**Kick-off: geostationary communications satellite**

Europe's telephone and television administrations are running out of cable and radio-link capacity. They want a relay that stays fixed over the equator, and then one more each year. We build one satellite a year.

**Traffic**
- Ten channels of 20 W working at once, with at least three spare amplifiers. Up at 14 GHz, down at 11 GHz.
- Three round spot beams about 3° wide, centred 5° to 7° from the direction of the Earth's centre.
- One beam for all Europe, about 3° north to south by 5° east to west, for both sending and receiving.

**Power and life**
- 28 V supply, and 1,000 W from the Sun when new.
- Full traffic through the longest eclipse, 72 minutes.
- Seven years in service.
- One fault in the electrical supply must leave at least half the channels working.

**Launch**
- Joint: the launcher's 937 clamp-band adapter, 945.3 mm over the lip with a 15° ramp.
- Room: a cylinder 3.2 m across and 2.8 m high, of which 300 mm lies below the joint.
- Loads: 10 g steady along the launcher's axis, 2 g across it.
- The launcher leaves us in an elliptical transfer orbit. The satellite must raise itself from there.
- Mass on station, without propellant: 650 kg at most.

**Cost**
- Aim for €30 million each, without launch. No more than €200,000 of that may go into tooling made for this satellite alone.

Processes, suppliers and layout are open. At the review I want a verdict on each line above, including the ones that are tight.

## Design

**What a kilowatt does to the shape**

I start with power, because it decides the shape. A string of silicon cells 1,610 x 385 mm gives about 66 W, or 106 W/m². A spinning drum with cells all round is the simplest satellite, but only 1/π of its skin counts as facing the Sun. If it fills the whole launch cylinder, 3.2 m by 2.8 m, it offers 28.1/π = 9.0 m², or 950 W. That is short of the target before I leave any room for antennas. So the body holds still and flat wings follow the Sun.

Each wing has three panels with three strings each: 3 x (66 + 64 + 64) = 582 W, so two wings give 1,164 W. Two panels of 2.5 m would also fit the cylinder, but they would overhang the 1,720 mm wall by almost 400 mm at each end, beyond any clamp. Three panels of 1,710 x 1,300 mm match the wall to within 40 mm.

The wings point north and south, since that axis lets them follow the Sun with one turn a day. The walls they stand on see the Sun only at a slant, so those walls are my radiators. Each half of the body has its own wing, regulator, battery, receiver and seven amplifiers, five of them lit. One supply fault then costs five channels out of ten.

A half draws 14.2 A at 28 V, or 398 W. About 100 W leaves as radio power, and the five amplifier collectors radiate another 100 W straight to space from black discs outside the wall. The other 200 W goes to about 1.25 m² of mirror tiles, which shed some 315 W at 0 °C before sunlight is counted. Heat pipes bring battery and regulator heat to the same wall.

**Hanging everything on one tube**

Raising the orbit takes about 490 kg of propellant. As a liquid that is some 400 litres, ten more tanks of the size I use for control. A bought solid motor goes into the middle instead, and the tube round it becomes the backbone.

The tube is 900 mm across, rolled from 1.5 mm 5052 sheet. With 1,200 kg at launch, 10 g gives 118 kN over 4,230 mm², or 28 MPa. Two g sideways, with the centre of mass 0.78 m from the joint, adds 19 MPa. A thin cylinder like this buckles at about 0.4 x 0.6 x E x t/R = 56 MPa. A 1 mm wall would carry 70 MPa and buckle near 37, so it fails.

The full motor weighs 530 kg and hangs on 24 M8 screws, 2.2 kN each. A 3 mm gusset carries each 154 kg radiator wall, folded wing included, to the tube: 15 kN at 10 g through 13 M5 screws. Deck, floor and walls are 20 mm honeycomb with 0.5 mm skins.

Four titanium tanks of 39 litres feed sixteen small hydrazine thrusters. At 22 bar a 3 mm wall has 2.2 x 210/6 = 77 MPa. The halves are spun in grade 2, turned outside to 3 mm but for a 4 mm band along the last 22 mm, and welded to a girth ring. Forgings in a stronger alloy would be lighter, but their dies would eat the tooling budget for eight halves a year. The side thrusters sit in two rows 749 and 781 mm above the deck. The centre of mass lies between them, so a sideways burn barely turns the craft.

**A wing that opens once and then turns for years**

Folded, the yoke lies along the wall and the panels stack on it in a zigzag. Four M8 rods, each drawn to 18 kN, clamp the stack through cup-and-cone spools onto towers. A seat 44 mm across with a 34 mm cone opens at 18 kN x (22² + 17²)/(4 x 22) mm = 158 N m. I estimate 120 N m at 10 g. A separation nut frees each rod.

Motors on eight hinge lines would be eight more things to fail, so springs open them. Two springs of 2.2 mm wire on each line give 2.3 N m folded through 180° and 0.8 N m open, at 1,100 MPa in the wire. Against a damper of 25 N m s/rad, a line takes about a minute. A leaf latch locks it and a reed switch reports it.

The wing drive needs almost no torque for motion. A wing of 40 kg and 1.3 m width has 5.6 kg m² about its axis, so reaching 0.27°/s in one second takes 0.03 N m. Seal, slip rings and cold grease set the need, and I can't calculate them well, so I want a large surplus. A 0.13 N m stepper drives a 100:1 strain-wave set and a 20:121 spur pair: 0.13 x 605 x 0.57 = 45 N m, and 0.003° a step. The reducer would bear 46. At the wheel that is 595 N on a 10 mm face, about 110 MPa at the tooth root, which suits 7075. Two ball bearings, 60 and 50 mm in bore, carry the hollow shaft under an 800 N wave spring. I expect shaft and yoke to pull 480 N at 10 g. There is no brake; the motor's detent through the gearing holds the wing.

**Beams**

At 11.3 GHz the wavelength is 26.5 mm. A dish with 624 mm of useful width gives 70 x 26.5/624 = 3.0°. All three dishes stand fixed on the Earth deck, since the height allows it and nothing then has to unfold. Each stands on a drum cut at its own lean. Europe is wider than it is high, and a round beam would waste much of its power beside it. So a horn, a round sub-reflector and a long narrow paddle shape that beam. The sending paddle is 725 x 280 mm and lies at 48° to the ray: about 3.4° by 6.6°. The receiving one gives about 3.2° by 5.7°; the north half's receiver has a smaller one, about 3.7° by 6.5°.

**Making one a year**

Flat skins, webs and gussets are laser cut and, where needed, bent. The tube's rings are rolled, shafts and horns turned, and hinges and blocks milled from solid. Panel frames are welded 6063 tube. Moulded carbon would be lighter, but it needs moulds. Dishes are spun. Motor, thrusters, valves, amplifiers, batteries, reducers, slip rings, sensors and cells are bought.

The wing harness twists along each hinge pin rather than bending across it, and enters the hollow shaft through a plug. Each panel has its own plug, where the harness parts. Inside, cables cross the body in a low and a high run. The firing lines keep a lane to themselves.

Assembly runs from the core outward: deck, tube, webs and gussets, tanks, floor, side panels with their thruster rows already welded and proved, then the equipped radiator walls. The walls are screwed on from outside, and from inside through the open corners, and come off with their mirrors in place. Blankets, launch ring, antennas and wings follow. The motor then goes in from the open end, and the heat shield round its nozzle comes last.

**Check**

- Ten channels and spares: met, ten of 20 W lit and four spare against three, with 14 GHz receivers and 11 GHz amplifiers.
- Spot beams: 3.0° by calculation, and drawn 5°, 7° and 7° from the Earth's centre, against 5° to 7°. Both are to be measured on an antenna range.
- Europe beam: missed in width, and also in height for sending, 3.4°, and for the north half's receiver, 3.7°, against 3°. It covers Europe, but it is 6.6° wide for sending and 5.7° or 6.5° for receiving, against 5°, so some power falls beside it. Before release the paddles must widen to 70 x 26.5/5 = 371 mm for sending and 70 x 21/5 = 294 mm for receiving, the sending one and the north half's must also be longer, and the sub-reflectors must grow with them, with the horns farther back to fill them. Where they stand now, the sending paddle would run into the north half's sub-reflector, so the antennas must also move apart; the fit on the deck has to be worked out.
- 28 V, and 1,000 W when new: met at the cells, 1,164 W with the Sun square on. In June it stands 23° off and farther away: 1,164 x 0.917 x 0.967 = 1,030 W, which is thin, so each string's power must be measured before it is laid.
- Eclipse: in shade the heaters bring a half to 15 A, or 420 W. For 1.2 h that is 504 Wh from an 864 Wh battery, 58% before converter loss. To be tested.
- Seven years: to be tested. I expect 15.1 A per wing at the last solstice against 14.2 A, or 15 with a wall in shade. That is thin, so the cells' fade must be worked out from radiation data before release. Whether 120 kg of hydrazine lasts as long has to be worked out too.
- One supply fault: met for the north half, where five channels stay, though the Europe sending antenna and the West spot are fed from that half alone and fall silent. Met for the south half too, where five channels keep their power, though the East and Atlantic spots fall silent. Fed from that half alone, the only Earth sensor would go dark with it, so a second lead, for power and signal, joins it to the north half's control unit. The telemetry horn reaches the north half through the south half's transponder, which must therefore pass its signals on without power; its specification doesn't ask for that yet.
- Adapter: met, 945.3 mm and 15°.
- Room: met. Folded, it measures 2.85 m across the rod tubes, against 3.2, and 2.44 m high: 2.23 m above the joint, against 2.5, and the nozzle 210 mm below it, against 300.
- 10 g and 2 g: to be tested. The tightest places are the tank beams, estimated at 174 MPa against a yield of 193, and the thrust tube, at 28 + 19 = 47 against 56 in buckling. In a 3 mm wall the tanks' girth welds would see up to 230 against 275, too near yield for tanks that people work beside. So the halves are 4 mm thick there, for about 230 x 3/4 = 173 MPa, and each tank holds 1.5 x 22 = 33 bar of water before it goes in. That may bring the welds to 1.5 x 173 = 260 MPa, so each tank is then measured for lasting stretch.
- Mass: the budget is 520 kg and my running tally nearer 589, both under 650. To be weighed.
- Raising the orbit: to be worked again with the weighed mass.
- Price, tooling and one a year: not costed. Quotes and working hours must be added up against €30 million, €200,000 and twelve months. Spun tanks, welded tube frames and laser-cut sheet serve it and keep tooling small.

The changes that the Europe beam calls for aren't in the model yet: it still has the present paddles, sub-reflectors, horns and antenna positions.

Some weak spots stay open. There is one Earth sensor and one telemetry horn for both halves; the administrations must say whether they want a second of each, and haven't yet. The two sides' tanks have no cross-feed, so I must still work out how much service a blocked side would cost. The open wings can't carry their own weight, so on the ground they must hang in a rig.

design.py (build123d, millimetres) builds the pieces and their assembly, and ends with product, the parts list, where each made piece names the folder of its shop programs. Its other words: bodies: what moves as one, the first standing still; joins: how the copies of a body hold; joints: a tree, each at 0 in the pose drawn; stops: copies that meet at the end of a range; couples: gears, screws, belts and cables; springs: their two ends; cables: drawn only; order: each copy with the way it comes from, and how far; show: about six seconds of the product at work; stands: false if it is held, hung or bolted down; mounted: what a wall, door or bench holds; limbs: a latch, tab or flap that bends as part of its piece; yearly: how many are made in a year; spec: the ratings, loads, sizes and flows of such a product; drives: what moves each axis. Part 1 of 6:

FILE: design.py
"""ECS communications satellite on station: Earth deck down, wings along x, tanks empty."""

import math
from contextlib import contextmanager

from build123d import *


# ---------------------------------------------------------------- sizes
# Body. Heights count from the underside of the Earth deck.
HANG = 693.4  # Earth deck above the tips of the feeds
WALL_X, WALL_Y, WALL_H = 720, 860, 1520  # radiator wall: outer face, half width, height
SIDE_X, SIDE_Y, FLOOR_Z = 275, 1040, 1290  # flat middle of each side: half width, outer face, height
FACET = math.degrees(math.atan2(SIDE_Y - WALL_Y, WALL_X - SIDE_X))
ROOF = math.degrees(math.atan2(WALL_H - FLOOR_Z, WALL_X - SIDE_X))
PANEL, SKIN = 20, 0.5  # honeycomb sandwich and its skins
CORE = PANEL - 2 * SKIN
INNER_X, UNDER_FLOOR = WALL_X - PANEL, FLOOR_Z - PANEL
INSERT_D, INSERT_THREAD, SPOOL_D, CABLE_INSERT_L = 11, 15, 14, 23.5  # potted inserts: blind M5, through, and for a cable
FOIL, CREASE_R, WRAP_R = 0.5, 30, 1
WALL_HEM, SIDE_HEM, TOP_HEM, TAPE, MIRROR_TAPE = 130, 60, 45, 50, 12
PATCHES = {"Small patch": ((100, 135), 343, 665), "Large patch": ((110, 175), 377, 400)}  # on one facet: size, distance from the crease, height
STUDS = [(706, 750), (706, 65), (706, -750), (45, 1015)]
GLUE = 0.1  # play of a bonded seat
CLINCH_HOLE, SIDE_PORT = 6.4, 8  # for an M5 self-clinching nut, and for a lead's bush in a side panel

# Thrust tube, webs and frame
TUBE_R, TUBE_T, TUBE_TOP = 450, 1.5, 1500
HAND_HOLE, HAND_HOLE_TURNS = 120, {"East": 158, "Atlantic": 202, "West": 338}  # one at each waveguide that comes up inside the tube
LOW_RUN, HIGH_RUN = 150, 1000  # heights at which the harness crosses the body
RING_LEG, RING_T, RING_SCREW_R = 30, 3, 468
RING_ANGLES = [22.5 + 45 * k for k in range(8)]
# The full motor, 530 kg, hangs on its ring in launch: at 10 g each of 24 M8 screws takes 2.2 kN, or 5 with prying, and the ring 70 MPa at most
MOTOR_SEAT_Z, MOTOR_RING_R, MOTOR_RING_T, MOTOR_RING_WALL, MOTOR_RING_H = 900, 398, 14, 8, 70
MOTOR_SCREW_R, MOTOR_SCREW_COUNT, MOTOR_FLANGE_T = 412, 24, 6
IGNITER_TURNS, IGNITER_R, IGNITER_Z, IGNITER_LINE_Z = (197, 17), 300, 1125, 1160  # the motor's two initiators, and where their lines pass the tube
SHIELD_Z, SHIELD_T, SHIELD_BORE, LEDGE_R, LEDGE_T, NOZZLE_FLANGE_R = 1528, 0.5, 162, 427, 8, 182
LINERS, LINER_GAP = {"Lower liner": (230, 828), "Upper liner": (905, 1300)}, 12  # blankets between the motor and the tube: from and to
CLAMP_LIP, CLAMP_RAMP, CLAMP_PILOT = 945.3, 15, (920, 3)  # mates with the launcher's 937 clamp-band adapter: over the lip, its angle, and the centring recess
RING_GAP, RIVET_D = 60, 5
RIVET_ROWS = {"deck": PANEL + 18, "motor": MOTOR_SEAT_Z - 50, "floor": FLOOR_Z + 18, "launch": TUBE_TOP - 15}
RIVET_TURNS = {row: range(5, 360, 10) if row == "motor" else range(15, 360, 30) for row in RIVET_ROWS}
WEB_T, WEB_R, WEB_FLANGE, WEB_Y, WEB_NOTCH = 1.5, 2, 28, 950, 38
WEB_SCREW_X, WEB_SCREWS_Y = 16, (540, 720, 900)
WEB_HOLE, WEB_HOLE_AT = 260, (700, 330)
# Three tongues of the web and two box stiffeners hold a side panel: 68 Hz, and its valve moves 0.5 at 10 g
WEB_TONGUES, WEB_TONGUE_EDGE = [(260, 340), (610, 715), (800, 860)], 15
STIFFENER, STIFFENER_WALL, STIFFENER_L, STIFFENER_X = (30, 60), 1.5, 1240, 237
SIDE_WINDOW_X, SIDE_WINDOWS = 155, [((110, 370), 490), ((110, 240), 1070)]
# A gusset takes the 154 kg of each wall to the tube: at 10 g it has 52 MPa, and the worst of its screws in the wall 1.5 kN of shear; it buckles at 15 g
GUSSET_T, GUSSET_R, GUSSET_FLANGE, GUSSET_SCREW_Y, GUSSET_TURN = 3, 4, 32, 18, 2.5
GUSSET_SCREWS_X, GUSSET_RIVETS_Z = range(515, 660, 45), [*range(100, 801, 100), *range(930, 1201, 90)]
GUSSET_SCREWS_Z = [75, 125, *range(270, 400, 40), 642, *range(965, 1220, 50)]  # where the wall's blanket covers them
GUSSET_BAY, GUSSET_HOLE_X, GUSSET_HOLES = (590, 135, 30), 535, [(80, LOW_RUN), (90, HIGH_RUN + 10)]  # round the wing drive: x, half height, corner
FIRING_X, FIRING_Z, FIRING_HOLE, FIRING_DROP = -676, 1150, 16, (-655, 858)  # the firing lines keep to a lane of their own
CLEAT, CLEAT_T, CLEAT_L, CLEAT_HOLE = 25, 3, 1640, 15
CLEAT_DECK_Y, CLEAT_WALL_Y = (-740, -230, 230, 740), (-640, -330, 330, 640)
SIDE_T, SIDE_CLEAT_L, SIDE_CLEAT_DECK_X, SIDE_CLEAT_PANEL_X = 4, 440, (-130, 130), (-195, -65, 65, 195)
POST_W, POST_Y, POST_SCREW_Y, POST_SCREWS_Z, POST_EYE_Y = 26, 834, 842, (120, 770, 1420), 853
BRACKET, BRACKET_T, BRACKET_W, BRACKET_HOLES = 60, 5, 36, (30, 50)  # ties a corner post to the deck and to the floor

# Propulsion
TANK_Y, TANK_R, TANK_T, TANK_POLE = 660, 212, 3, 20  # 39 litres each, at 22 bar
TANK_RIM_T, TANK_RIM = 4, (8, 6)  # the wall at the girth weld, which also carries the tank in launch, and the angles from the girth between which it thickens
VANE_T, VANE_W, VANE_FOOT, SPONGE = 1, 25, 55, 70  # vanes wick the weightless liquid to the outlet, and their fins hold a burn's worth there
GIRTH_R, GIRTH_T, GIRTH_SCREW_R, GIRTH_SCREW_SPREAD = TANK_R + 30, 4, TANK_R + 18, 35
GIRTH_BORE_R = TANK_R - TANK_T - 3.5  # leaves a ledge inside, for the vanes
GIRTH_WASHER = (12, 2)  # keeps a tank's warmth from the radiator wall
SHELF_Z, SHELF_T, SHELF_END, SHELF_MID, SHELF_FLANGE, SHELF_SCREW_Y = 700, 3, 95, TANK_R + 45, 34, 75
SHELF_SCREW_Z = SHELF_Z - 24
# Two channels carry each full tank of 39 kg from web to wall, on their upper flanges. They lie askew to clear the tube and the corner post
BEAM_H, BEAM_FLANGE, BEAM_T, BEAM_HOLE, BEAM_SCREW, BEAM_SKEW = 80, 28, 3, 15, 20, 14
PIPE_D, PIPE_WALL, PIPE_BEND, PIPE_Z, BRANCH_Z, GAS_Z = 6.35, 0.7, 20, 450, 965, 965
BLOCK_Z, BLOCK, BLOCK_WALL = 765, (280, 66, 62), 8  # thruster block: width, height, depth; the centre of mass lies between its two rows of thrusters
BLOCK_SCREW, BLOCK_LEAD_X, JET_PITCH, JET_OUT, JET_R, JET_L, JET_THREAD, JET_NOTCH = (60, 20), 100, 32, 32, 12, 30, 16, 16.4
JET_NUT, JET_VALVE, JET_JOINT, JET_STUB = (24, 8), 20, 26, 45  # behind a thruster's flange: the ends of its valve, its transition joint and its titanium stub
MANIFOLD, MANIFOLD_Z, MANIFOLD_BORE, PASSAGE, WELD_SOCKET, JET_BEND = (12, 12, 94), 15, 5, 4, (6.5, 4), 13
ROW_X, ROW_RISE, ROW_SLOT, JET_PATCH = 35, 55, 10, (45, 90)
VALVE, VALVE_Z, VALVE_PORT_X, VALVE_SCREW_X, VALVE_STUB, SOLENOID = (190, 50, 44), 885, 80, 55, 20, 40
SADDLE, SADDLE_Z = (16, 20), 500  # steadies a propellant pipe
FLOOR_JET, GAS_VALVE, DRAIN_TURN, ARMING_AT = (230, 944), (230, 860), -58, (-120, 860)  # on the service floor, in the open
FLOOR_SEAT, SEAT_SINK, FILL_VALVE_D, FILL_STUB = 38, 12, 14, 50
HEATER, THERMOSTAT_H, TANK_HEATER = (36, 12, 0.3), 5, 35  # the hydrazine is kept above 10 C; the foil on a tank reaches so many degrees from the outlet

# Radiator wall, seen from outside: s to the right of the wing axis, then height
HUB_Z, HUB_R, HUB_T, HUB_SCREW_R = 800, 145, 6, 130
TILE, TILE_T, TILE_JOINT = 40, 0.5, 0.6
TILE_FIELD = [(-835, 410), (145, 410), (145, 250), (-100, 250), (-100, 155), (240, 155), (240, 410), (835, 410), (835, 950), (255, 950), (255, 1135),
              (835, 1135), (835, 1290), (520, 1290), (520, 1490), (165, 1490), (165, 630), (-165, 630), (-165, 1100), (-205, 1100), (-205, 1490),
              (-740, 1490), (-740, 1115), (-330, 1115), (-330, 1030), (-835, 1030)]
COLLECTORS = [(-189, 330), (65, 330), (335, 1055), (520, 1055), (705, 1055)]
SPARE_TUBES = [(-330, 1055), (-450, 1055)]  # cooled through the wall
COWL_R, COWL_H, COWL_T, COWL_GAP, STUB_D = 72, 45, 2, 3, 40  # a collector's disc sheds 20 W at 130 C, and touches neither cowl nor wall
AMPLIFIER, AMPLIFIER_SCREWS = (80, 280, 70), [(0, 58), (0, -232)]
# Four M8 rods, drawn to 18 kN, clamp a folded wing's spools on these towers. At 10 g each point takes 900 N and 120 N m; its seat would gap at 157
HOLD_S, HOLD_V, HOLD_SEAT = 715, 428, 28  # the seats lie to each side of the wing axis, and so far above the middle of their towers
HOLD_SEATS = [(s, HUB_Z + v) for s in (-HOLD_S, HOLD_S) for v in (-HOLD_V, HOLD_V)]
HOLD_DOWNS = [(s, h - HOLD_SEAT) for s, h in HOLD_SEATS]
HOLD_BASE, HOLD_TOWER, HOLD_SCREW, HOLD_POCKET = (100, 115, 4), (46, 100, 46), (37, 42), 30
HOLD_GROOVE, HOLD_GROOVE_Z = (2, 84, 5), 37  # along both sides of a tower
TOWER_CORE, SPOOL_CORE, DENSE = (130, 150), (110, 90), 130  # honeycomb of so many kg/m3 under a tower and round a spool: an insert in it bears 2.3 kN, and takes 0.95
NUT_THREAD, NUT_STEM, NUT_H, ROD_GRIP = 20, 28, 12, 12  # separation nut, and the rod's length in it
FLAP_T, FLAP_LEAN, FLAP_FOOT, FLAP_LOW, FLAP_HIGH, FLAP_HALF, FLAP_MID = 1, 42, 35, 150, 235, 830, 565
DRIVE_BOXES = [(215, 960), (-215, 960)]  # main and spare

# Side fittings
HOOD, HOOD_DEPTH, HOOD_T, HOOD_Z, EYE, BAFFLE = 175, 135, 1.5, 165, 52, (115, 3)
ACQUISITION, ACQUISITION_Z = (72, 100, 66), 1268

# Bought units inside one half of the body: size, place, kilograms, and a socket for each cable
CHANNELS, THRUSTERS = range(len(COLLECTORS + SPARE_TUBES)), range(8)
UNITS = {
    "Receiver": ((300, 200, 160), (-300, 510), 8.0, ["supply", "coax antenna", *(f"coax {k}" for k in CHANNELS)]),
    "Output multiplexer": ((380, 170, 130), (215, 510), 7.0, [*(f"guide {k}" for k in reversed(CHANNELS)), "guide near", "guide far"]),
    "Attitude control unit": ((250, 180, 150), (-570, 170), 11.0, ["supply", "telemetry", "drive 0", "drive 1", "wheel", "sun", "acquisition", "earth", "other half",
                                                                   "valve 0", "valve 1", "pressure", *(f"thruster {k}" for k in THRUSTERS)]),
    "Telemetry transponder": ((250, 180, 110), (500, 300), 7.0, ["supply", "control", "firing", "switches", "coax antenna", "coax other half"]),
    "Firing unit": ((160, 120, 70), (-570, -420), 1.5, ["supply", "command", "arming", "igniter", *(f"nut {k}" for k in range(len(HOLD_SEATS)))]),
    "Safe and arm device": ((130, 90, 60), (-570, -170), 1.5, ["transfer", "supply", "firing"]),
    # The battery has the cool end of the wall, beside the spare tubes: 17 C at most, and its heater keeps it above 0
    "Battery": ((400, 230, 160), (-370, 660), 24.0, ["power", "heater"]),
    "Power regulator": ((340, 230, 150), (-370, -660), 12.0, ["array", "battery", "battery heater", "drive 0", "drive 1", "wheel", "Receiver", "Attitude control unit", "Telemetry transponder",
                                                              "Firing unit", "Safe and arm device", *(f"amplifier {k}" for k in CHANNELS), *(f"heater {k}" for k in range(6))]),
}
ON_WALL, PIPED = ("Receiver", "Output multiplexer", "Telemetry transponder"), ("Battery", "Power regulator")
BY_WALL = ("Attitude control unit", "Firing unit", "Safe and arm device")
ON_FLOOR = BY_WALL + PIPED
SOCKET, SOCKET_PITCH, COAX_D, BATTERY_CELLS = (14, 40, 12), (28, 52), 6.35, 18  # a keyed D-shaped socket, and an SMA socket
UNIT_FOOT = 4
HEAT_PIPE, HEAT_PIPE_BEND, HEAT_PIPE_LEGS = (20, 12), 50, (480, 530)  # from battery and regulator along the floor, and down the wall
HEAT_FLANGE, HEAT_FLANGE_SCREWS = (50, 2), [(y, h) for y in (-17, 17) for h in (770, 925, 1080)]  # screwed to the wall, over thermal filler
HEAT_SADDLE, HEAT_SADDLE_SCREWS, HEAT_SADDLE_Z = (300, 26), (-105, -35, 35, 105), 19  # and to the unit's side
WHEEL_Y, WHEEL_Z, WHEEL_R, WHEEL_H, WHEEL_SCREW_R = 705, 1060, 168, 110, 180
BAY_CORE, BAY_SKIN = 39, 1  # with the web they make a sandwich under the wheel: about 110 Hz, against the wheel's 67

# Spot antennas, in the dish's frame: r from its axis, w along it toward the feed, from 20 below the deck
# Each has its x and y, the turn that takes its waveguide toward the middle, its lean, the lean's heading from north (+x) toward west, and its drum.
# The beams are 3 degrees wide and 2.9 to 5.5 apart
SPOTS = {"Atlantic": (-378, -650, 0, 5, 18, "Drum"), "East": (-378, 650, 180, 7, -34, "Steep drum"), "West": (378, -650, 0, 7, -10, "Steep drum")}
DISH_Z, RIM_W = -20, 91
DISH_R, DISH_LIP, DISH_FLAT, DISH_FOCUS, DISH_T = 326, 14, 55, 330, 1
DISH_DEPTH = ((DISH_R - DISH_LIP) ** 2 - DISH_FLAT ** 2) / (4 * DISH_FOCUS)
VERTEX_W = RIM_W - DISH_DEPTH  # the focus lies 2 inside the mouth of the feed horn
DRUM_R, DRUM_T, BASE_T, BASE_SCREW_R, EAR_TURNS = 320, 1.5, 3, 352, (45, 135, 215, 325)
BASE_Z = -FOIL - BASE_T  # underside of every antenna's base plate
WELD_GAP = 0.2
STAY, STAY_RIM, STAY_FEED, LUG_T = (20, 10), (338, 113), (50, 480), 3
FEED_TOP, FEED_COLLAR, FEED_TUBE, FEED_END, FEED_R, FEED_BORE, FEED_LAP = 345, 430, 468, 670, 24, 9, 12
WR75, WR75_FLANGE, WR75_HOLES = (19.05, 9.525), 38.1, (26.42, 28.5)  # bore and UBR120 flange of a WR75 waveguide
DOWNLINK, UPLINK = 11.3, 14.25  # GHz
GUIDE, GUIDE_KNEE_R, GUIDE_FEED_W, GUIDE_R, GUIDE_TOP_W, GUIDE_FOOT_W = (52, 20), 48, 624, 495, 138, -60
RISER, RISER_W, GUIDE_FLANGE_T, GUIDE_SCREW, GUIDE_PORT = (80, 50), 118, 6, (33.5, 17), 76
ADAPTER, HELIX, COAX_STUB = (WR75_FLANGE, WR75_FLANGE, 30), (40, 120), 16  # where the coaxial lines end; SMA sockets stand so far below the deck
PROBE_HOLE, PROBE_THREAD = 5, (6, 8)

# Eurobeam antennas. The middle ray runs from the horn to the round sub-reflector, on to the paddle, and from there to Europe.
# at: where it meets the paddle; heading, rise and gap: its way there from the sub-reflector; swing and reach: where the horn's mouth lies beside that way;
# paddle: length and width; disc: the sub-reflector's radius; past: how far its post goes on beyond its middle
EUROBEAM_AIM = 6.5  # north of the Earth's centre
EUROBEAMS = {
    "Transmit": dict(at=(258, -35, -228), heading=-8, rise=12.5, gap=420, swing=61, reach=295, paddle=(725, 280), disc=175, past=50, horn="Transmit horn"),
    "Receive": dict(at=(630, 755, -180), heading=6, rise=12.5, gap=390, swing=-41, reach=215, paddle=(615, 260), disc=140, past=68, horn="Receive horn"),
    "Spare": dict(at=(705, 185, -138), heading=8, rise=16, gap=320, swing=-45, reach=190, paddle=(515, 225), disc=110, past=52, horn="Receive horn"),
}
PADDLE_T, PADDLE_CORNER, PADDLE_SCREWS, RIB_T, DISC_T, DISC_RIVETS = 3, 28, (-0.55, -0.28, 0, 0.6), 10, 3, (-25, 60)  # screws: in shares of half the length
PADDLE_ARCS, PADDLE_MIDDLE, PADDLE_FLAT = 3, 12, 4  # each half is rolled in so many arcs, with flats between them, within 0.15 of its parabola
POST, HORN_POST, BOX_WALL, CAP_T, NECK_D, DISC_SHIM, DISC_RIVET_D, RIB_TAIL = (100, 40), (40, 30), 2, 2, 24, (8, 100, 1), 4, 18
# Mouth radius, flare, length, mouth to post, bore of the neck, and GHz
HORNS = {"Transmit horn": (47, 175, 310, 205, 19, DOWNLINK), "Receive horn": (40, 100, 195, 122, 15, UPLINK)}
HORN_FOCUS, HORN_BLOCK, NECK_LAP = 20, (20, 25, 55), 15  # the phase centre lies so far inside the mouth
HORN_BAND, HORN_THROAT, THROAT_BLOCK = 26, 18, (20, 35, 35)
PLATFORM = [(-315, -85), (680, -90), (690, 240), (610, 810), (135, 810), (75, 420), (20, 110), (-315, 100)]
PLATFORM_WINDOW = (360, 210), 30, (410, 360)
CAN_AT, CAN_R, CAN_L, CAN_SLEEVE, CAN_SCREW_R, CAN_VENT = (45, 865), 62.5, 300, 185, 78, 6
EARTH_SENSOR_AT, EARTH_SENSOR = (-25, -375), (130, 165, 112)

# Wing: u outward from the wall, n toward the cells, v along the hinges
WING_LEAN, WING_HALF = 10.5, 650
ROOT_U, YOKE_U, PANEL_PITCH = 92, 980, 1750
RAIL, STILE, STRINGER, FRAME_WALL = (30, 60), (30, 40), (30, 20), 1.5
STRINGER_V, SUBSTRATE_T, SUBSTRATE_LAP, PLUG_L, PLUG_CAP = 465, 0.3, 15, 30, 3
WING_CORE, BACK_SKIN = 15, 0.2  # with the substrate they make a sandwich of about 55 Hz, which bows 1.3 at 10 g where 3.9 is free
HARNESS_HOLE, HARNESS_IN, HARNESS_OUT, HARNESS_N, HARNESS_EXIT, STRING_LEAD = 14, 240, 395, -6, 70, (770, 330)  # way of the wing harness
PANEL_PLUG, PANEL_PLUG_U = (40, 30, 13), 110
SPOOL_R, SPOOL_BORE, CONE_R, CONE_H = 22, 20, 17, 3  # the cup and cone of a hold-down point
ROD_D, ROD_HEAD, ROD_SHANK, ROD_STROKE, CATCHER = 8, 4, 48, 172, (22, 1)  # a freed rod is drawn out of the inner panels into a tube on the outer one
ROD_HEXAGON, SPANNER_BORE, BUFFER = (10, 8), 16, 15  # a 10 mm socket, 14.5 across, reaches the rod through cap and buffer
ROD_SPRING = dict(wire=1.1, outer=18, active_coils=35, free_length=270)  # 17 N on the tied rod, 4 N on the freed one
CELL_BLOCK, CELL_BLOCKS, CELL_T, STRING_PITCH = (230, 385), 7, 0.8, 392
SOCKET_L, ROOT_V, YOKE_SKIN_T, YOKE_BAR, YOKE_CROTCH, YOKE_SHOULDER = 40, 100, 1, (12, 30), 35, 146
ROOT_PLATE_T, ROOT_STOP = 12, (62, ROOT_V)
WING_SENSOR_AT = (700, 545)  # near the tip of the yoke's arm, beyond the body's shadow at solstice

# Hinge, in its own frame: the pin on z, the wing's middle plane at y = -PIN_OFF
PIN_OFF, HEAD, KNUCKLE_R, PIN_D, TANG_L, LEAD_IN = 20, 20, 10, 8, 38, 0.5
HINGE_BACK, HINGE_HALF = PIN_OFF + RAIL[0] / 2, RAIL[1] / 2
THROAT_X, THROAT_Y, FORK_GAP, TONGUE_OUT, TONGUE_IN = 17, 17, 22.4, 20.8, 14.3  # 0.6 of side play takes up the welded frames' scatter
# The two springs of a line give 2.3 N m folded (1100 MPa in the wire) and 0.8 open, where the latch takes 0.26
SPRING_R, SPRING_WIRE, SPRING_TURNS, SPRING_PITCH, SPRING_LEG, SPRING_PRELOAD = 15, 2.2, 10, 2.35, 23, 100
SPRING_Z, SPRING_HOLE = SPRING_TURNS * SPRING_PITCH / 2, 3
TOOTH_X, TOOTH_H, TOOTH_W, LATCH_T, LATCH_W, LATCH_SCREW = 13, 2, 14, 0.4, 28, (-13, 7)
SWITCH, SWITCH_AT, SWITCH_MAGNET_AT = (16, 12, 7), (-10, -25), (4, -25)  # tells that a hinge line is open
DAMPER_R, DAMPER_L, DAMPER_SPREAD, FOOT_SCREWS, FOOT_T, LEVER_SCREW, LEVER_T = 15, 38, 22, (22, 31), 11.5, 27, 7.2
YOKE_L, PANEL_L = YOKE_U - ROOT_U - 2 * HEAD, PANEL_PITCH - 2 * HEAD
TIP_V = WING_HALF - HINGE_HALF

# Wing drive: z outward from the wall's outer face
MODULE, GEAR_TEETH, PINION_TEETH, BACKLASH, WAVE_RATIO = 1.25, 121, 20, 0.08, 100
CENTRES = MODULE * (GEAR_TEETH + PINION_TEETH) / 2
CASE_R, CHAMBER_R, FLANGE_R, COVER_SCREW_R, CASE_SCREW_R, ROOT_SCREW_R = 70, 106, 118, 113, 59, 39
CHAMBER_Z, SPLIT_Z, COVER_IN, COVER_OUT = -69, -92, -90, -96
OUTER_BEARING, OUTER_BEARING_Z = (60, 78, 10), -7
INNER_BEARING, INNER_BEARING_Z = (50, 72, 12), -108
SHAFT_SEAT, RING_SEAT, SHAFT_BORE, SHAFT_FACE, SHAFT_END = 52, 56, 38, 20, -123
PRELOAD_GAP, LEAD_GROOVE = 4, (10, 22.5)  # room of the bearings' wave spring; width and floor of the groove for the slip rings' leads
STOP_T, STOP_GAP, SLIP_RING_PLAY, SHAFT_THREAD = 4, 0.2, 1, 14  # the shaft's outward stop closes long before the slip rings' end play does
SLIP_RING_Z, GEAR_Z, PINION_Z, HALL_R = (-56, -10), (-85, -75), (-86, -74), 52
KEY, KEY_Z, RING_KEY_Z, PINION_KEY = (6, 25), -76, -32, (3, 10)
PINION_BEARING_Z, FLEXSPLINE_Z, SPLINE_Z = -105, -108, -126.5
WAVE_PD, WAVE_OD, WAVE_W, WAVE_PCD, WAVE_BOSS_PCD = 35.56, 50, 6, 44, 17  # strain-wave cup set, size 14
GEARHEAD_SCREWS = [(24 * math.cos(math.radians(a)), 24 * math.sin(math.radians(a))) for a in (72, 180, 288)]
DOWEL_D, MAGNET_SEAT = 5, 6.1
PRESS, SLIDE = 0.01, 0.025  # on the radius: a bearing's seat, and a keyed hub's
RESOLVER_SCREW, RESOLVER_END, HALL_L, SLIP_RING_R = 18, -135, 20, 62
BOARD, BOARD_SCREWS, BOARD_Z = (100, 70, 1.6), [(x, y) for x in (-45, 45) for y in (-30, 30)], 8
BOARD_PLUGS = {"supply": (-20, -29), "command": (10, -29), "motor": (-29, 29), "resolver": (-10, 29), "index": (8, 29), "sun": (26, 29)}
BOX, BOX_FOOT, LID_SCREWS = (128, 88, 30), 74, [(x, y) for x in (-58, 58) for y in (-35, 35)]

# ISO metric screws: pitch, clearance hole, socket head diameter and hexagon key
PITCH = {3: 0.5, 4: 0.7, 5: 0.8, 6: 1, 8: 1.25, 10: 1.5, 12: 1.75, 16: 2, 20: 2.5}
CLEAR = {3: 3.4, 4: 4.5, 5: 5.5, 6: 6.6, 8: 9}
CAP_HEAD = {3: (5.5, 2.5), 4: (7, 3), 5: (8.5, 4), 6: (10, 5), 8: (13, 6)}

# ---------------------------------------------------------------- features that many pieces share
X, Y, Z = Vector(1, 0, 0), Vector(0, 1, 0), Vector(0, 0, 1)
ON_BASE = (Align.CENTER, Align.CENTER, Align.MIN)
HANGING = (Align.CENTER, Align.CENTER, Align.MAX)


def sin(a):
    return math.sin(math.radians(a))


def cos(a):
    return math.cos(math.radians(a))


def tan(a):
    return math.tan(math.radians(a))


def circle_of(r, count, start=0, at=(0, 0)):
    return [(at[0] + r * cos(start + 360 * k / count), at[1] + r * sin(start + 360 * k / count)) for k in range(count)]


def opposite(points):
    """The points, and the same again half a turn about z."""
    return [*points, *((-x, -y) for x, y in points)]


def level(points, z):
    return [(x, y, z) for x, y in points]


def outline(points, r=0):
    """A closed sketch through the points; r rounds all its corners."""
    with BuildSketch() as sketch:
        area = sum(a[0] * b[1] - a[1] * b[0] for a, b in zip(points, [*points[1:], points[0]]))
        Polygon(*(points if area > 0 else points[::-1]), align=None)
        if r:
            fillet(sketch.vertices(), r)
    return sketch.sketch


def rounded(size, r, at=(0, 0)):
    with BuildSketch() as sketch:
        with Locations(at):
            RectangleRounded(size[0], size[1], r)
    return sketch.sketch


def chamfered(rows):
    """Corners of a turned section from rows of (r, z), or (r, z, chamfer)."""
    points = []
    for before, row, after in zip([rows[-1], *rows], rows, [*rows[1:], rows[0]]):
        for other in (before, after) if len(row) == 3 else ():
            f = row[2] / math.dist(row[:2], other[:2])
            points.append((row[0] + (other[0] - row[0]) * f, row[1] + (other[1] - row[1]) * f))
        if len(row) == 2:
            points.append(row)
    return points


def half_section(rows):
    return Plane.XZ * outline(chamfered(rows))


def hollow(size, wall):
    with BuildSketch() as sketch:
        Rectangle(*size)
        Rectangle(size[0] - 2 * wall, size[1] - 2 * wall, mode=Mode.SUBTRACT)
    return sketch.sketch


def annulus(outer, inner):
    with BuildSketch() as sketch:
        Circle(outer)
        Circle(inner, mode=Mode.SUBTRACT)
    return sketch.sketch


def drill(d, points, along=-Z, depth=None):
    """Holes from the points, into the part that is being built; without a depth they pass all that lies on their line."""
    if points:
        with Locations(*[Plane(p, z_dir=along) for p in points]):
            Cylinder(d / 2, depth or 400, align=ON_BASE if depth else (Align.CENTER,) * 3, mode=Mode.SUBTRACT)


def tap(d, points, along, depth):
    """Blind threads, drilled three pitches deeper."""
    drill(d, points, along, depth)
    drill(d - PITCH[d], points, along, depth + 3 * PITCH[d])


def countersink(d, points, along=-Z, depth=None):
    """Seats for ISO 10642 heads."""
    drill(CLEAR[d], points, along, depth)
    with Locations(*[Plane(p, z_dir=along) for p in points]):
        Cone(1.12 * d, d / 2, 0.62 * d, align=ON_BASE, mode=Mode.SUBTRACT)


def flange(a, b, t, r, leg, angle=90):
    """Bends a leg up (or down, for a negative angle) from the edge a to b of a sheet that lies from z = 0 to t, left of that edge."""
    way, turn = math.copysign(1, angle), abs(angle)
    centre = t + r if angle > 0 else -r

    def point(radius, swing, on=0):
        return radius * sin(swing) + on * cos(swing), centre - way * (radius * cos(swing) - on * sin(swing))

    with BuildSketch() as section:
        with BuildLine():
            for radius in (r, r + t):
                ThreePointArc(point(radius, 0), point(radius, turn / 2), point(radius, turn))
            Line(point(r, 0), point(r + t, 0))
            Polyline(point(r, turn), point(r, turn, leg), point(r + t, turn, leg), point(r + t, turn))
        make_face()
    run = Vector(*b) - Vector(*a)
    extrude(Plane(Vector(*a), x_dir=run.cross(Z), z_dir=-run) * section.sketch, run.length, dir=run.normalized())


def saw(section, length, start=Z, end=Z):
    """A length of that section along z; start and end are the normals of its two cuts."""
    extrude(Pos(0, 0, -150) * section, length + 300, dir=Z)
    split(bisect_by=Plane((0, 0, 0), z_dir=start * math.copysign(1, start.Z)), keep=Keep.TOP)
    split(bisect_by=Plane((0, 0, length), z_dir=end * math.copysign(1, end.Z)), keep=Keep.BOTTOM)


def rolled(r, t, height, sweep=360, seam=WELD_GAP):
    """A sheet rolled to a shell of outer radius r about z, from a seam toward +x."""
    with BuildSketch(Plane.XZ) as section:
        with Locations((r - t / 2, height / 2)):
            Rectangle(t, height)
    gap = math.degrees(seam / r)
    revolve(Rot(0, 0, gap / 2) * section.sketch, Axis.Z, sweep - gap)


def frame(origin, z_dir, x_dir):
    """A place with z along z_dir, and x as near to x_dir as can be."""
    z = Vector(z_dir).normalized()
    return Location(Plane(Vector(origin), x_dir=Vector(x_dir) - z * z.dot(Vector(x_dir)), z_dir=z))


def point(place, *p):
    return (place * Pos(*p)).position


def heading(place, way):
    return point(place, *way) - place.position


def flat_piece(sketch, t):
    with BuildPart() as piece:
        extrude(sketch, t, dir=Z)
    return piece.part


def turned_piece(rows):
    with BuildPart() as piece:
        revolve(half_section(rows), Axis.Z)
    return piece.part


def facet_y(x):
    return WALL_Y + (WALL_X - abs(x)) * tan(FACET)


def octagon(corners):
    """The whole outline from the corners of its first quarter, given anticlockwise."""
    return opposite([*corners, *((-x, y) for x, y in corners[::-1])])


def four(x, y):
    return opposite([(x, y), (-x, y)])


# ---------------------------------------------------------------- how the antennas are aimed
def quarter_wave(bore, ghz):
    """A quarter of the wavelength in a round guide: a short so far behind a probe or slot puts it in the strongest field."""
    light = 299.8
    return round(light / math.sqrt(ghz ** 2 - (1.841 * light / (math.pi * bore)) ** 2) / 4, 1)


def meet(place, way, z):
    """Where that axis of a place crosses the height z."""
    run = heading(place, way)
    return place.position + run * (z - place.position.Z) / run.Z


def dish_frame(name):
    """Its z is the beam, and its waveguide leaves toward +y."""
    x, y, turn, lean, toward, _ = SPOTS[name]
    beam = Vector(sin(lean) * cos(toward), sin(lean) * sin(toward), -cos(lean))
    return frame((x, y, DISH_Z), beam, Y.cross(beam)) * Rot(0, 0, turn)


def spot_base_frame(name):
    return Pos(meet(dish_frame(name), Z, BASE_Z)) * Rot(0, 0, SPOTS[name][2])


def ray_path(name):
    """Places of horn, sub-reflector and paddle, each mirror square to the bisector of its two rays, and the mirrors' shapes.
    The sub-reflector makes the rays parallel across the paddle, and the paddle along itself; an arc stands for the sub-reflector's parabola"""
    row = EUROBEAMS[name]
    beam = Vector(sin(EUROBEAM_AIM), 0, -cos(EUROBEAM_AIM))
    onward = Vector(cos(row["rise"]) * cos(row["heading"]), cos(row["rise"]) * sin(row["heading"]), sin(row["rise"]))
    across = onward.cross(beam).normalized()
    to_horn = onward * cos(row["swing"]) + across * sin(row["swing"])
    middle, focus = Vector(row["at"]) - onward * row["gap"], row["reach"] + HORN_FOCUS
    return {"horn": frame(middle + to_horn * row["reach"], to_horn, Z.cross(to_horn)),
            "disc": frame(middle, onward + to_horn, across), "disc radius": round(2 * focus / cos(row["swing"] / 2), -1),
            "paddle": frame(row["at"], onward - beam, onward), "paddle focus": focus + row["gap"], "incidence": 90 - onward.get_angle(beam) / 2}


PATHS = {name: ray_path(name) for name in EUROBEAMS}


def post_shape(name):
    """The place of the sub-reflector's post, from the platform down, with the sub-reflector on +y; and how far down its middle lies."""
    behind = PATHS[name]["disc"] * Pos(0, 0, -DISC_T - POST[1] / 2)
    root = meet(behind, Y, BASE_Z - WELD_GAP / 2)
    return frame(root, heading(behind, -Y), heading(behind, X)), (root - behind.position).length


def horn_post_shape(name):
    """The same for the horn's post, with the neck along y."""
    neck = PATHS[name]["horn"] * Pos(0, 0, HORNS[EUROBEAMS[name]["horn"]][3])
    root = meet(neck, Y, BASE_Z - WELD_GAP / 2)
    return frame(root, heading(neck, -Y), heading(neck, X)), (root - neck.position).length


def probe_z(horn):
    return HORNS[horn][2] - HORN_BLOCK[2] / 2


def probe_place(name):
    """On the block at the horn's tail, in the open, with z toward the deck."""
    return PATHS[name]["horn"] * frame((0, NECK_D / 2 + HORN_BLOCK[1], probe_z(EUROBEAMS[name]["horn"])), Y, X)


def rib_place(name):
    """Behind the paddle's middle line, with its foot along x."""
    paddle = PATHS[name]["paddle"]
    across = heading(paddle, Y)
    place = frame(paddle.position, -across, across.cross(Z))
    return Pos(meet(place, Y, BASE_Z - WELD_GAP / 2) - place.position) * place * Pos(0, 0, -RIB_T / 2)


def parabola(name, x):
    """The paddle's offset parabola in its own frame; its focus is the horn's image in the sub-reflector."""
    focus, incidence = PATHS[name]["paddle focus"], PATHS[name]["incidence"]
    return Vector(x, -cos(incidence) * ((math.sqrt(focus + x * sin(incidence)) - math.sqrt(focus)) / sin(incidence)) ** 2)


def paddle_line(name, behind=0):
    """The paddle's hollow face from end to end, or a line so far behind it."""
    joints = []
    for way in (-1, 1):
        at, slope = Vector(0, 0), 0
        for k in range(PADDLE_ARCS):
            start = at + Vector(cos(slope), sin(slope)) * way * (PADDLE_FLAT if k else PADDLE_MIDDLE / 2)
            at = parabola(name, way * EUROBEAMS[name]["paddle"][0] / 2 * (k + 1) / PADDLE_ARCS)
            joints.append((start, slope))
            slope = 2 * math.degrees(math.atan((at.Y - start.Y) / (at.X - start.X))) - slope
            joints.append((at, slope))
    joints = sorted(((at + Vector(-sin(slope), cos(slope)) * behind, slope) for at, slope in joints), key=lambda joint: joint[0].X)
    with BuildLine() as line:
        for k, ((start, slope), (end, _)) in enumerate(zip(joints, joints[1:])):
            if k % 2:
                Line(start, end)
            else:
                TangentArc(start, end, tangent=(cos(slope), sin(slope)))
    return line.wire()


def paddle_seat(name, share):
    """A place on the hollow face, with z out of it; share counts half lengths from the paddle's middle."""
    near = parabola(name, share * EUROBEAMS[name]["paddle"][0] / 2)
    front, back = (Plane.XZ.from_local_coords(paddle_line(name, behind).closest_points(near)[0]) for behind in (0, PADDLE_T))
    return frame(front, front - back, X)


def rib_edge(name, share, behind=0):
    """A point of the rib on the paddle's back, or so far behind it."""
    return plan(point(rib_place(name).inverse() * PATHS[name]["paddle"] * paddle_seat(name, share), 0, 0, -PADDLE_T - behind))


def plan(p):
    return p.X, p.Y


# ---------------------------------------------------------------- sandwich panels
def unit_screws(name):
    length, width, _ = UNITS[name][0]
    return [(x * (length / 2 - 9), y * (width / 2 - 9)) for x in (-1, 1) for y in (-1, 1)]


def unit_inserts(names):
    return [(UNITS[name][1][0] + at[name in BY_WALL], UNITS[name][1][1] + at[name not in BY_WALL]) for name in names for at in unit_screws(name)]


def platform_screws(name):
    """Four round the foot of the post and of the rib, and two beside the horn's post."""
    first, last = rib_edge(name, RIB_FROM)[0], rib_edge(name, RIB_FOOT)[0]
    feet = [(post_shape(name)[0], four(POST[0] / 2 + 25, 15)), (horn_post_shape(name)[0], opposite([(HORN_POST[0] / 2 + 14, 0)])),
            (rib_place(name) * Pos((first + last) / 2, 0, RIB_T / 2), four((last - first) / 2 - 15, 28))]
    return [plan(point(frame(foot.position, Z, heading(foot, X)), x, y, 0)) for foot, screws in feet for x, y in screws]


RIB_FROM, RIB_FOOT, RIB_TO = -0.85, -0.15, 0.68  # a rib's start, the end of its foot and the end of its tail
PLATFORM_SCREWS = [at for name in EUROBEAMS for at in platform_screws(name)]
SPOT_SCREWS = [(BASE_SCREW_R * cos(a), BASE_SCREW_R * sin(a)) for a in EAR_TURNS]
POST_X = INNER_X - POST_W
CAN_SCREWS = circle_of(CAN_SCREW_R, 3, 30)
EARTH_SENSOR_SCREWS = [(0, y * (EARTH_SENSOR[1] / 2 + 10)) for y in (-1, 1)]
RING_SCREWS = [(RING_SCREW_R * cos(a), RING_SCREW_R * sin(a)) for a in RING_ANGLES]
FRAME_INSERTS = opposite([*((INNER_X - CLEAT_HOLE, y) for y in CLEAT_DECK_Y), *((x, SIDE_Y - SIDE_T - CLEAT_HOLE) for x in SIDE_CLEAT_DECK_X),
                          *((WEB_SCREW_X, y) for y in WEB_SCREWS_Y), *((POST_X - x, side * POST_EYE_Y) for x in BRACKET_HOLES for side in (-1, 1)),
                          *((x, -GUSSET_SCREW_Y) for x in GUSSET_SCREWS_X)])
DECK_INSERTS = [*FRAME_INSERTS, *RING_SCREWS]
ANTENNA_INSERTS = [*(plan(point(spot_base_frame(name), x, y, 0)) for name in SPOTS for x, y in SPOT_SCREWS), *PLATFORM_SCREWS,
                   *((CAN_AT[0] + x, CAN_AT[1] + y) for x, y in CAN_SCREWS), *((EARTH_SENSOR_AT[0] + x, EARTH_SENSOR_AT[1] + y) for x, y in EARTH_SENSOR_SCREWS)]
FLOOR_INSERTS = [*FRAME_INSERTS, *opposite(unit_inserts(ON_FLOOR))]
FEED_PORT = SPOOL_D + 2  # clears a cable insert
PROBE_LEAD = 40  # straight out of a horn's socket
HORN_PORTS = {name: plan(point(probe_place(name), 0, 0, PROBE_LEAD)) for name in EUROBEAMS}
DECK_PORTS = [*HORN_PORTS.values(), CAN_AT, EARTH_SENSOR_AT]
GUIDE_HOLES = (GUIDE_PORT, [plan(meet(dish_frame(name) * Pos(0, GUIDE_R, 0), Z, PANEL / 2)) for name in SPOTS])
DECK_HOLES = (SPOOL_D + GLUE, DECK_PORTS), GUIDE_HOLES
DECK = octagon([(INNER_X, facet_y(INNER_X) - 1), (SIDE_X, SIDE_Y - SIDE_T)])
FLOOR = octagon([(INNER_X, POST_Y - 1), (POST_X - 1, POST_Y - 1), (POST_X - 1, facet_y(POST_X - 1) - 1), (SIDE_X, SIDE_Y - SIDE_T)])
WALL = [(-WALL_Y, 0), (WALL_Y, 0), (WALL_Y, WALL_H), (-WALL_Y, WALL_H)]
HUB_SCREWS = circle_of(HUB_SCREW_R, 6, 0)
HOLD_SCREWS = four(*HOLD_SCREW)
SHELF_HALF = (INNER_X - WEB_T / 2) / 2
SHELF_MIDDLE = INNER_X - SHELF_HALF
BEAM_Z = SHELF_Z - SHELF_T - BEAM_H / 2
BEAM_BACKS = [side * GIRTH_SCREW_R - BEAM_HOLE for side in (-1, 1)]  # from the tank's axis


def tank_screws(end):
    """The y and height of the screws that hold a shelf and its beams to the wall (1) or to the web (-1), and the sheet under each head."""
    tabs = [TANK_Y + back / cos(BEAM_SKEW) - end * (SHELF_HALF * tan(BEAM_SKEW) + BEAM_HOLE) for back in BEAM_BACKS]
    return [*((TANK_Y + side * SHELF_SCREW_Y, SHELF_SCREW_Z, SHELF_T) for side in (-1, 1)), *((y, BEAM_Z + side * BEAM_SCREW, BEAM_T) for y in tabs for side in (-1, 1))]


HUB_INSERTS = [(x, HUB_Z + y) for x, y in HUB_SCREWS]
WALL_OUTER_INSERTS = [*HUB_INSERTS, *((s + x, h + y) for s, h in HOLD_DOWNS for x, y in HOLD_SCREWS)]
WALL_SCREWS = [*((s, h) for s in CLEAT_WALL_Y for h in (PANEL + CLEAT_HOLE, UNDER_FLOOR - CLEAT_HOLE)), *((-GUSSET_SCREW_Y, h) for h in GUSSET_SCREWS_Z)]
HEAT_PIPE_Y = UNITS["Battery"][1][1] + (UNITS["Battery"][0][1] + HEAT_PIPE[0]) / 2
WALL_INNER_INSERTS = [*((s, h) for s in (-POST_SCREW_Y, POST_SCREW_Y) for h in POST_SCREWS_Z),
                      *((s + x, h + y) for s, h in COLLECTORS + SPARE_TUBES for x, y in AMPLIFIER_SCREWS),
                      *((s, h + y) for s, h in DRIVE_BOXES for y in (-BOX_FOOT, BOX_FOOT)), *unit_inserts(ON_WALL),
                      *((side * y, h) for side in (-1, 1) for y, h, _ in tank_screws(1)), *((side * HEAT_PIPE_Y + y, h) for side in (-1, 1) for y, h in HEAT_FLANGE_SCREWS)]


def layer(corners, t, inserts, *openings, windows=()):
    """A skin or the core of a sandwich panel, pierced for its inserts, for openings of (diameter, places), and for windows."""
    with BuildPart() as piece:
        extrude(outline(corners), t)
        for window in windows:
            extrude(window, t, mode=Mode.SUBTRACT)
        for d, places in ((INSERT_D + GLUE, inserts), *openings):
            drill(d, level(places, 0))
    return piece.part


def make_deck_outer_skin():
    return layer(DECK, SKIN, ANTENNA_INSERTS, *DECK_HOLES)


def make_deck_core():
    return layer(DECK, CORE, ANTENNA_INSERTS + DECK_INSERTS, *DECK_HOLES)


def make_deck_inner_skin():
    return layer(DECK, SKIN, DECK_INSERTS, *DECK_HOLES)


VALVE_Y = SIDE_Y - SIDE_T - VALVE[2] / 2
BRANCH_RUN = math.dist((VALVE_PORT_X, VALVE_Y), FLOOR_JET)
DRAIN_VALVE = (BRANCH_RUN * cos(DRAIN_TURN), VALVE_Y + BRANCH_RUN * sin(DRAIN_TURN))
SERVICE_PORTS = [GAS_VALVE, (-GAS_VALVE[0], GAS_VALVE[1]), DRAIN_VALVE, ARMING_AT]
FLOOR_HOLES = (2 * TUBE_R + 2, [(0, 0)]), (FLOOR_SEAT + GLUE, four(*FLOOR_JET)), (FILL_VALVE_D + GLUE, opposite(SERVICE_PORTS))


def make_floor_inner_skin():
    return layer(FLOOR, SKIN, FLOOR_INSERTS, *FLOOR_HOLES)


def make_floor_core():
    return layer(FLOOR, CORE, FLOOR_INSERTS + RING_SCREWS, *FLOOR_HOLES)


def make_floor_outer_skin():
    return layer(FLOOR, SKIN, RING_SCREWS, *FLOOR_HOLES)


WALL_HOLES = (2 * CASE_R + 2, [(0, HUB_Z)]), (STUB_D + 2, COLLECTORS), (SPOOL_D + GLUE, WALL_SCREWS + HOLD_SEATS)


def make_wall_inner_skin():
    return layer(WALL, SKIN, WALL_INNER_INSERTS, *WALL_HOLES)


def make_wall_core():
    windows = [Pos(*at) * outline(four(TOWER_CORE[0] / 2 + GLUE, TOWER_CORE[1] / 2 + GLUE)) for at in HOLD_DOWNS]
    return layer(WALL, CORE, WALL_INNER_INSERTS + WALL_OUTER_INSERTS, *WALL_HOLES, windows=windows)


TOWER_BLOCK = four(TOWER_CORE[0] / 2, TOWER_CORE[1] / 2)


def make_tower_core():
    return layer(TOWER_BLOCK, CORE, HOLD_SCREWS, (SPOOL_D + GLUE, [(0, HOLD_SEAT)]))


def make_wall_outer_skin():
    return layer(WALL, SKIN, WALL_OUTER_INSERTS, *WALL_HOLES)


def make_potted_insert(proud=0):
    """Those of the antennas stand proud through the blanket, so that their screws clamp metal on metal."""
    with BuildPart() as insert:
        Cylinder(INSERT_D / 2, PANEL - SKIN + proud, align=HANGING)
        drill(5, [(0, 0, 0)], depth=INSERT_THREAD)
    return insert.part


def make_through_insert():
    with BuildPart() as insert:
        Cylinder(SPOOL_D / 2, PANEL, align=HANGING)
        countersink(5, [(0, 0, 0)])
    return insert.part


def make_cable_insert():
    return turned_piece([(4, 0, 1), (SPOOL_D / 2, 0, 0.5), (SPOOL_D / 2, CABLE_INSERT_L, 0.5), (4, CABLE_INSERT_L, 1)])


def make_feed_through():
    """From the deck's inner face, with an SMA socket at each end."""
    r, tip = COAX_D / 2, -PANEL - COAX_STUB
    return turned_piece([(0, tip), (r, tip), (r, -PANEL), (SPOOL_D / 2, -PANEL, LEAD_IN), (SPOOL_D / 2, 0), (SPOOL_D / 2 + 4, 0), (SPOOL_D / 2 + 4, 2, LEAD_IN), (r, 2), (r, SOCKET[2]), (0, SOCKET[2])])


# ---------------------------------------------------------------- thrust tube, webs and frame
def drill_round(d, turns, z):
    """Holes through the thrust tube or one of its rings."""
    with Locations(*[Plane((TUBE_R * cos(a), TUBE_R * sin(a), z), z_dir=(cos(a), sin(a), 0)) for a in turns]):
        Cylinder(d / 2, 30, mode=Mode.SUBTRACT)


def make_thrust_tube():
    with BuildPart() as tube:
        rolled(TUBE_R, TUBE_T, TUBE_TOP - PANEL)
        drill_round(HAND_HOLE, HAND_HOLE_TURNS.values(), LOW_RUN - PANEL)
        drill_round(FEED_PORT, IGNITER_TURNS, IGNITER_LINE_Z - PANEL)
        for row, z in RIVET_ROWS.items():
            drill_round(RIVET_HOLE, RIVET_TURNS[row], z - PANEL)
        for z in GUSSET_RIVETS_Z:
            drill_round(RIVET_HOLE, (-GUSSET_TURN, 180 - GUSSET_TURN), z - PANEL)
    return tube.part


# Tube rings are open hoops that spring to the tube as it was rolled; the motor ring is cut to the tube as measured, and butt welded. All are bonded and riveted
RIVET_HOLE = RIVET_D + 0.1
RING_SWEEP = 360 - round(math.degrees(RING_GAP / TUBE_R), 1)
SPIGOT, LAUNCH_RING_H, RAMP_Z, RING_STOCK = (5, 30), 40, 30, 1.5
OUTSIDE_TUBE, INSIDE_TUBE = TUBE_R + GLUE, TUBE_R - TUBE_T - GLUE

TUBE_RING = [(OUTSIDE_TUBE, 0), (OUTSIDE_TUBE + RING_LEG, 0), (OUTSIDE_TUBE + RING_LEG, RING_T), (OUTSIDE_TUBE + RING_T, RING_T), (OUTSIDE_TUBE + RING_T, RING_LEG), (OUTSIDE_TUBE, RING_LEG)]
MOTOR_RING = [(MOTOR_RING_R, 0), (MOTOR_RING_R, -MOTOR_RING_T), (INSIDE_TUBE - MOTOR_RING_WALL, -MOTOR_RING_T), (INSIDE_TUBE - MOTOR_RING_WALL, -MOTOR_RING_H),
              (INSIDE_TUBE, -MOTOR_RING_H), (INSIDE_TUBE, 0)]
# The launch ring is rolled with stock on it, butt welded, and then milled true; its spigot is cut to the tube as measured
RING_BORE, RING_NECK = INSIDE_TUBE - SPIGOT[0], TUBE_R + 3
LIP_Z = RAMP_Z + (CLAMP_LIP / 2 - RING_NECK) * tan(CLAMP_RAMP)
LEDGE_Z = SHIELD_Z - TUBE_TOP
LEDGE = [(RING_BORE, LEDGE_Z), (LEDGE_R, LEDGE_Z), (LEDGE_R, LEDGE_Z - LEDGE_T), (RING_BORE, LEDGE_Z - LEDGE_T)]  # carries the heat shield, and lets the motor pass
LAUNCH_RING = [(RING_BORE, -SPIGOT[1]), (INSIDE_TUBE, -SPIGOT[1]), (INSIDE_TUBE, 0), (RING_NECK, 0), (RING_NECK, RAMP_Z), (CLAMP_LIP / 2, LIP_Z), (CLAMP_LIP / 2, LAUNCH_RING_H),
               (CLAMP_PILOT[0] / 2, LAUNCH_RING_H), (CLAMP_PILOT[0] / 2, LAUNCH_RING_H - CLAMP_PILOT[1]), (RING_BORE, LAUNCH_RING_H - CLAMP_PILOT[1]), *LEDGE]
LAUNCH_BLANK = [(RING_BORE, -SPIGOT[1]), (INSIDE_TUBE + RING_STOCK, -SPIGOT[1]), (INSIDE_TUBE + RING_STOCK, -RING_STOCK), (RING_NECK, -RING_STOCK), (RING_NECK, RAMP_Z - RING_STOCK),
                (CLAMP_LIP / 2 + RING_STOCK, LIP_Z - RING_STOCK), (CLAMP_LIP / 2 + RING_STOCK, LAUNCH_RING_H + RING_STOCK), (RING_BORE, LAUNCH_RING_H + RING_STOCK), *LEDGE]
MOTOR_SCREWS = circle_of(MOTOR_SCREW_R, MOTOR_SCREW_COUNT, 180 / MOTOR_SCREW_COUNT)
LEDGE_SCREWS, NOZZLE_SCREWS = circle_of(LEDGE_R + 8, 12, 15), circle_of(NOZZLE_FLANGE_R - 8, 8, 22.5)


def make_tube_ring():
    with BuildPart() as ring:
        revolve(Rot(0, 0, 180 - RING_SWEEP / 2) * half_section(TUBE_RING), Axis.Z, RING_SWEEP)
        drill(CLEAR[5], level(RING_SCREWS, 0))
        drill_round(RIVET_HOLE, RIVET_TURNS["deck"], RIVET_ROWS["deck"] - PANEL)
    return ring.part


def make_motor_ring():
    with BuildPart() as ring:
        revolve(half_section(MOTOR_RING), Axis.Z)
        drill(8, level(MOTOR_SCREWS, 0))
        drill_round(RIVET_HOLE, RIVET_TURNS["motor"], RIVET_ROWS["motor"] - MOTOR_SEAT_Z)
    return ring.part


def make_launch_ring():
    with BuildPart() as ring:
        revolve(half_section(LAUNCH_RING), Axis.Z)
        drill_round(RIVET_HOLE, RIVET_TURNS["launch"], RIVET_ROWS["launch"] - TUBE_TOP)
        drill(4, level(LEDGE_SCREWS, 0))
    return ring.part


def make_heat_shield():
    """One half."""
    with BuildPart() as shield:
        extrude(annulus(RING_BORE - 1.5, SHIELD_BORE), SHIELD_T)
        split(bisect_by=Plane((0, WELD_GAP, 0), z_dir=Y))
        drill(CLEAR[4], level(LEDGE_SCREWS + NOZZLE_SCREWS, 0))
    return shield.part


def make_liner(name):
    """One half, from the rivets of one gusset to those of the other."""
    low, high = LINERS[name]
    with BuildPart() as liner:
        rolled(INSIDE_TUBE, FOIL, high - low, 180, LINER_GAP)
        if low < IGNITER_LINE_Z < high:
            drill_round(FEED_PORT, [min(IGNITER_TURNS) + GUSSET_TURN], IGNITER_LINE_Z - low)
    return liner.part


def make_dome_blanket():
    """Shuts the liners off from the deck; the hole vents them."""
    return flat_piece(annulus(INSIDE_TUBE, 10), FOIL)


TUBE_BLANKET_Z = FLOOR_Z + RING_LEG + 1


def make_tube_blanket():
    """Round the tube where it stands out of the service floor."""
    with BuildPart() as blanket:
        rolled(OUTSIDE_TUBE + FOIL, FOIL, RIVET_ROWS["launch"] - RIVET_D - TUBE_BLANKET_Z)
    return blanket.part


WEB_BEND = WEB_R + WEB_T
WEB_LEG = WEB_FLANGE - WEB_BEND
WHEEL_SCREWS = circle_of(WHEEL_SCREW_R, 4, 45)
WEB_NUTS = [(SIDE_Y - SIDE_T - WEB_T, h, WEB_SCREW_X + WEB_T / 2) for low, high in WEB_TONGUES for h in (low + WEB_TONGUE_EDGE, high - WEB_TONGUE_EDGE)]


def notched_edge(x, inward, bend):
    """Corners down an upright edge of a web, from floor to deck, with a notch at each end."""
    low, high, notch = PANEL + WEB_NOTCH, UNDER_FLOOR - WEB_NOTCH, x + inward * (WEB_NOTCH - bend)
    return [(notch, UNDER_FLOOR - bend), (notch, high), (x, high), (x, low), (notch, low), (notch, PANEL + bend)]


def make_shear_web():
    """x runs from the satellite's axis, and y is the height."""
    inner, tip = notched_edge(TUBE_R + WEB_BEND, 1, WEB_BEND), SIDE_Y - SIDE_T - WEB_BEND
    foot, head = (WEB_Y, PANEL + WEB_BEND), (WEB_Y, UNDER_FLOOR - WEB_BEND)
    tongues = [[(WEB_Y, low), (tip, low), (tip, high), (WEB_Y, high)] for low, high in WEB_TONGUES]
    with BuildPart() as web:
        extrude(outline([*inner, foot, *(corner for tongue in tongues for corner in tongue), head]), WEB_T)
        for a, b in (inner[2:4], (inner[-1], foot), (head, inner[0]), *(tongue[1:3] for tongue in tongues)):
            flange(a, b, WEB_T, WEB_R, WEB_LEG)
        drill(WEB_HOLE, [(*WEB_HOLE_AT, 0)])
        drill(CLEAR[5], [(y, h, 0) for y, h, _ in tank_screws(-1)])
        drill(CLEAR[5], [(x, h, WEB_SCREW_X + WEB_T / 2) for x in WEB_SCREWS_Y for h in (PANEL, UNDER_FLOOR)], Y)
        drill(CLINCH_HOLE, WEB_NUTS, X)
    return web.part


BAY = [(TUBE_R + 5, SHELF_Z + 1), (WEB_Y, SHELF_Z + 1), (WEB_Y, UNDER_FLOOR - 5), (TUBE_R + 5, UNDER_FLOOR - 5)]
BAY_INSERTS = [(WHEEL_Y + x, WHEEL_Z + y) for x, y in WHEEL_SCREWS]


def make_wheel_core():
    return layer(BAY, BAY_CORE, BAY_INSERTS)


def make_wheel_skin():
    return layer(BAY, BAY_SKIN, BAY_INSERTS)


GUSSET_NUTS = [(INNER_X - GUSSET_T, h, GUSSET_SCREW_Y + GUSSET_T / 2) for h in GUSSET_SCREWS_Z]


def make_gusset():
    """A shear panel with flanges on tube, deck, floor and wall; the first lies square to its rivets."""
    t, bend, (floor, half, corner) = GUSSET_T, GUSSET_R + GUSSET_T, GUSSET_BAY
    near, far = (OUTSIDE_TUBE + bend - (bend - t / 2) * sin(GUSSET_TURN)) / cos(GUSSET_TURN), INNER_X - bend
    inner, outer = notched_edge(near, 1, bend), notched_edge(far, -1, bend)[::-1]
    bay = [(far, half), (floor + corner, half), (floor, half - corner)]
    bay = [*((x, HUB_Z - y) for x, y in bay), *((x, HUB_Z + y) for x, y in bay[::-1])]
    spoke = Vector(cos(GUSSET_TURN), 0, sin(GUSSET_TURN))
    with BuildPart() as gusset:
        extrude(outline(inner + outer[:3] + bay + outer[3:]), t)
        flange(*inner[2:4], t, GUSSET_R, GUSSET_FLANGE - bend, 90 - GUSSET_TURN)
        for a, b in ((inner[-1], outer[0]), (outer[2], bay[0]), (bay[-1], outer[3]), (outer[-1], inner[0])):
            flange(a, b, t, GUSSET_R, GUSSET_FLANGE - bend)
        for d, z in GUSSET_HOLES:
            drill(d, [(GUSSET_HOLE_X, z, 0)])
        drill(FIRING_HOLE, [(-FIRING_X, FIRING_Z, 0)])
        drill(CLEAR[5], [(x, h, GUSSET_SCREW_Y + t / 2) for x in GUSSET_SCREWS_X for h in (PANEL, UNDER_FLOOR)], Y)
        drill(CLINCH_HOLE, GUSSET_NUTS, X)
        drill(RIVET_HOLE, [spoke * TUBE_R + Vector(0, z, t / 2) for z in GUSSET_RIVETS_Z], spoke)
    return gusset.part


def angle_section(t, leg=CLEAT):
    return outline([(0, 0), (leg, 0), (leg, t), (t, t), (t, leg), (0, leg)])


def make_wall_cleat():
    with BuildPart() as cleat:
        extrude(angle_section(CLEAT_T), CLEAT_L / 2, both=True)
        drill(CLEAR[5], [(CLEAT_HOLE, 0, z) for z in CLEAT_DECK_Y], Y)
        drill(CLINCH_HOLE, [(0, CLEAT_HOLE, z) for z in CLEAT_WALL_Y], X)
    return cleat.part


def make_side_cleat():
    with BuildPart() as cleat:
        extrude(angle_section(SIDE_T), SIDE_CLEAT_L / 2, both=True)
        drill(CLEAR[5], [(CLEAT_HOLE, 0, z) for z in SIDE_CLEAT_DECK_X], Y)
        drill(CLINCH_HOLE, [(0, CLEAT_HOLE, z) for z in SIDE_CLEAT_PANEL_X], X)
    return cleat.part
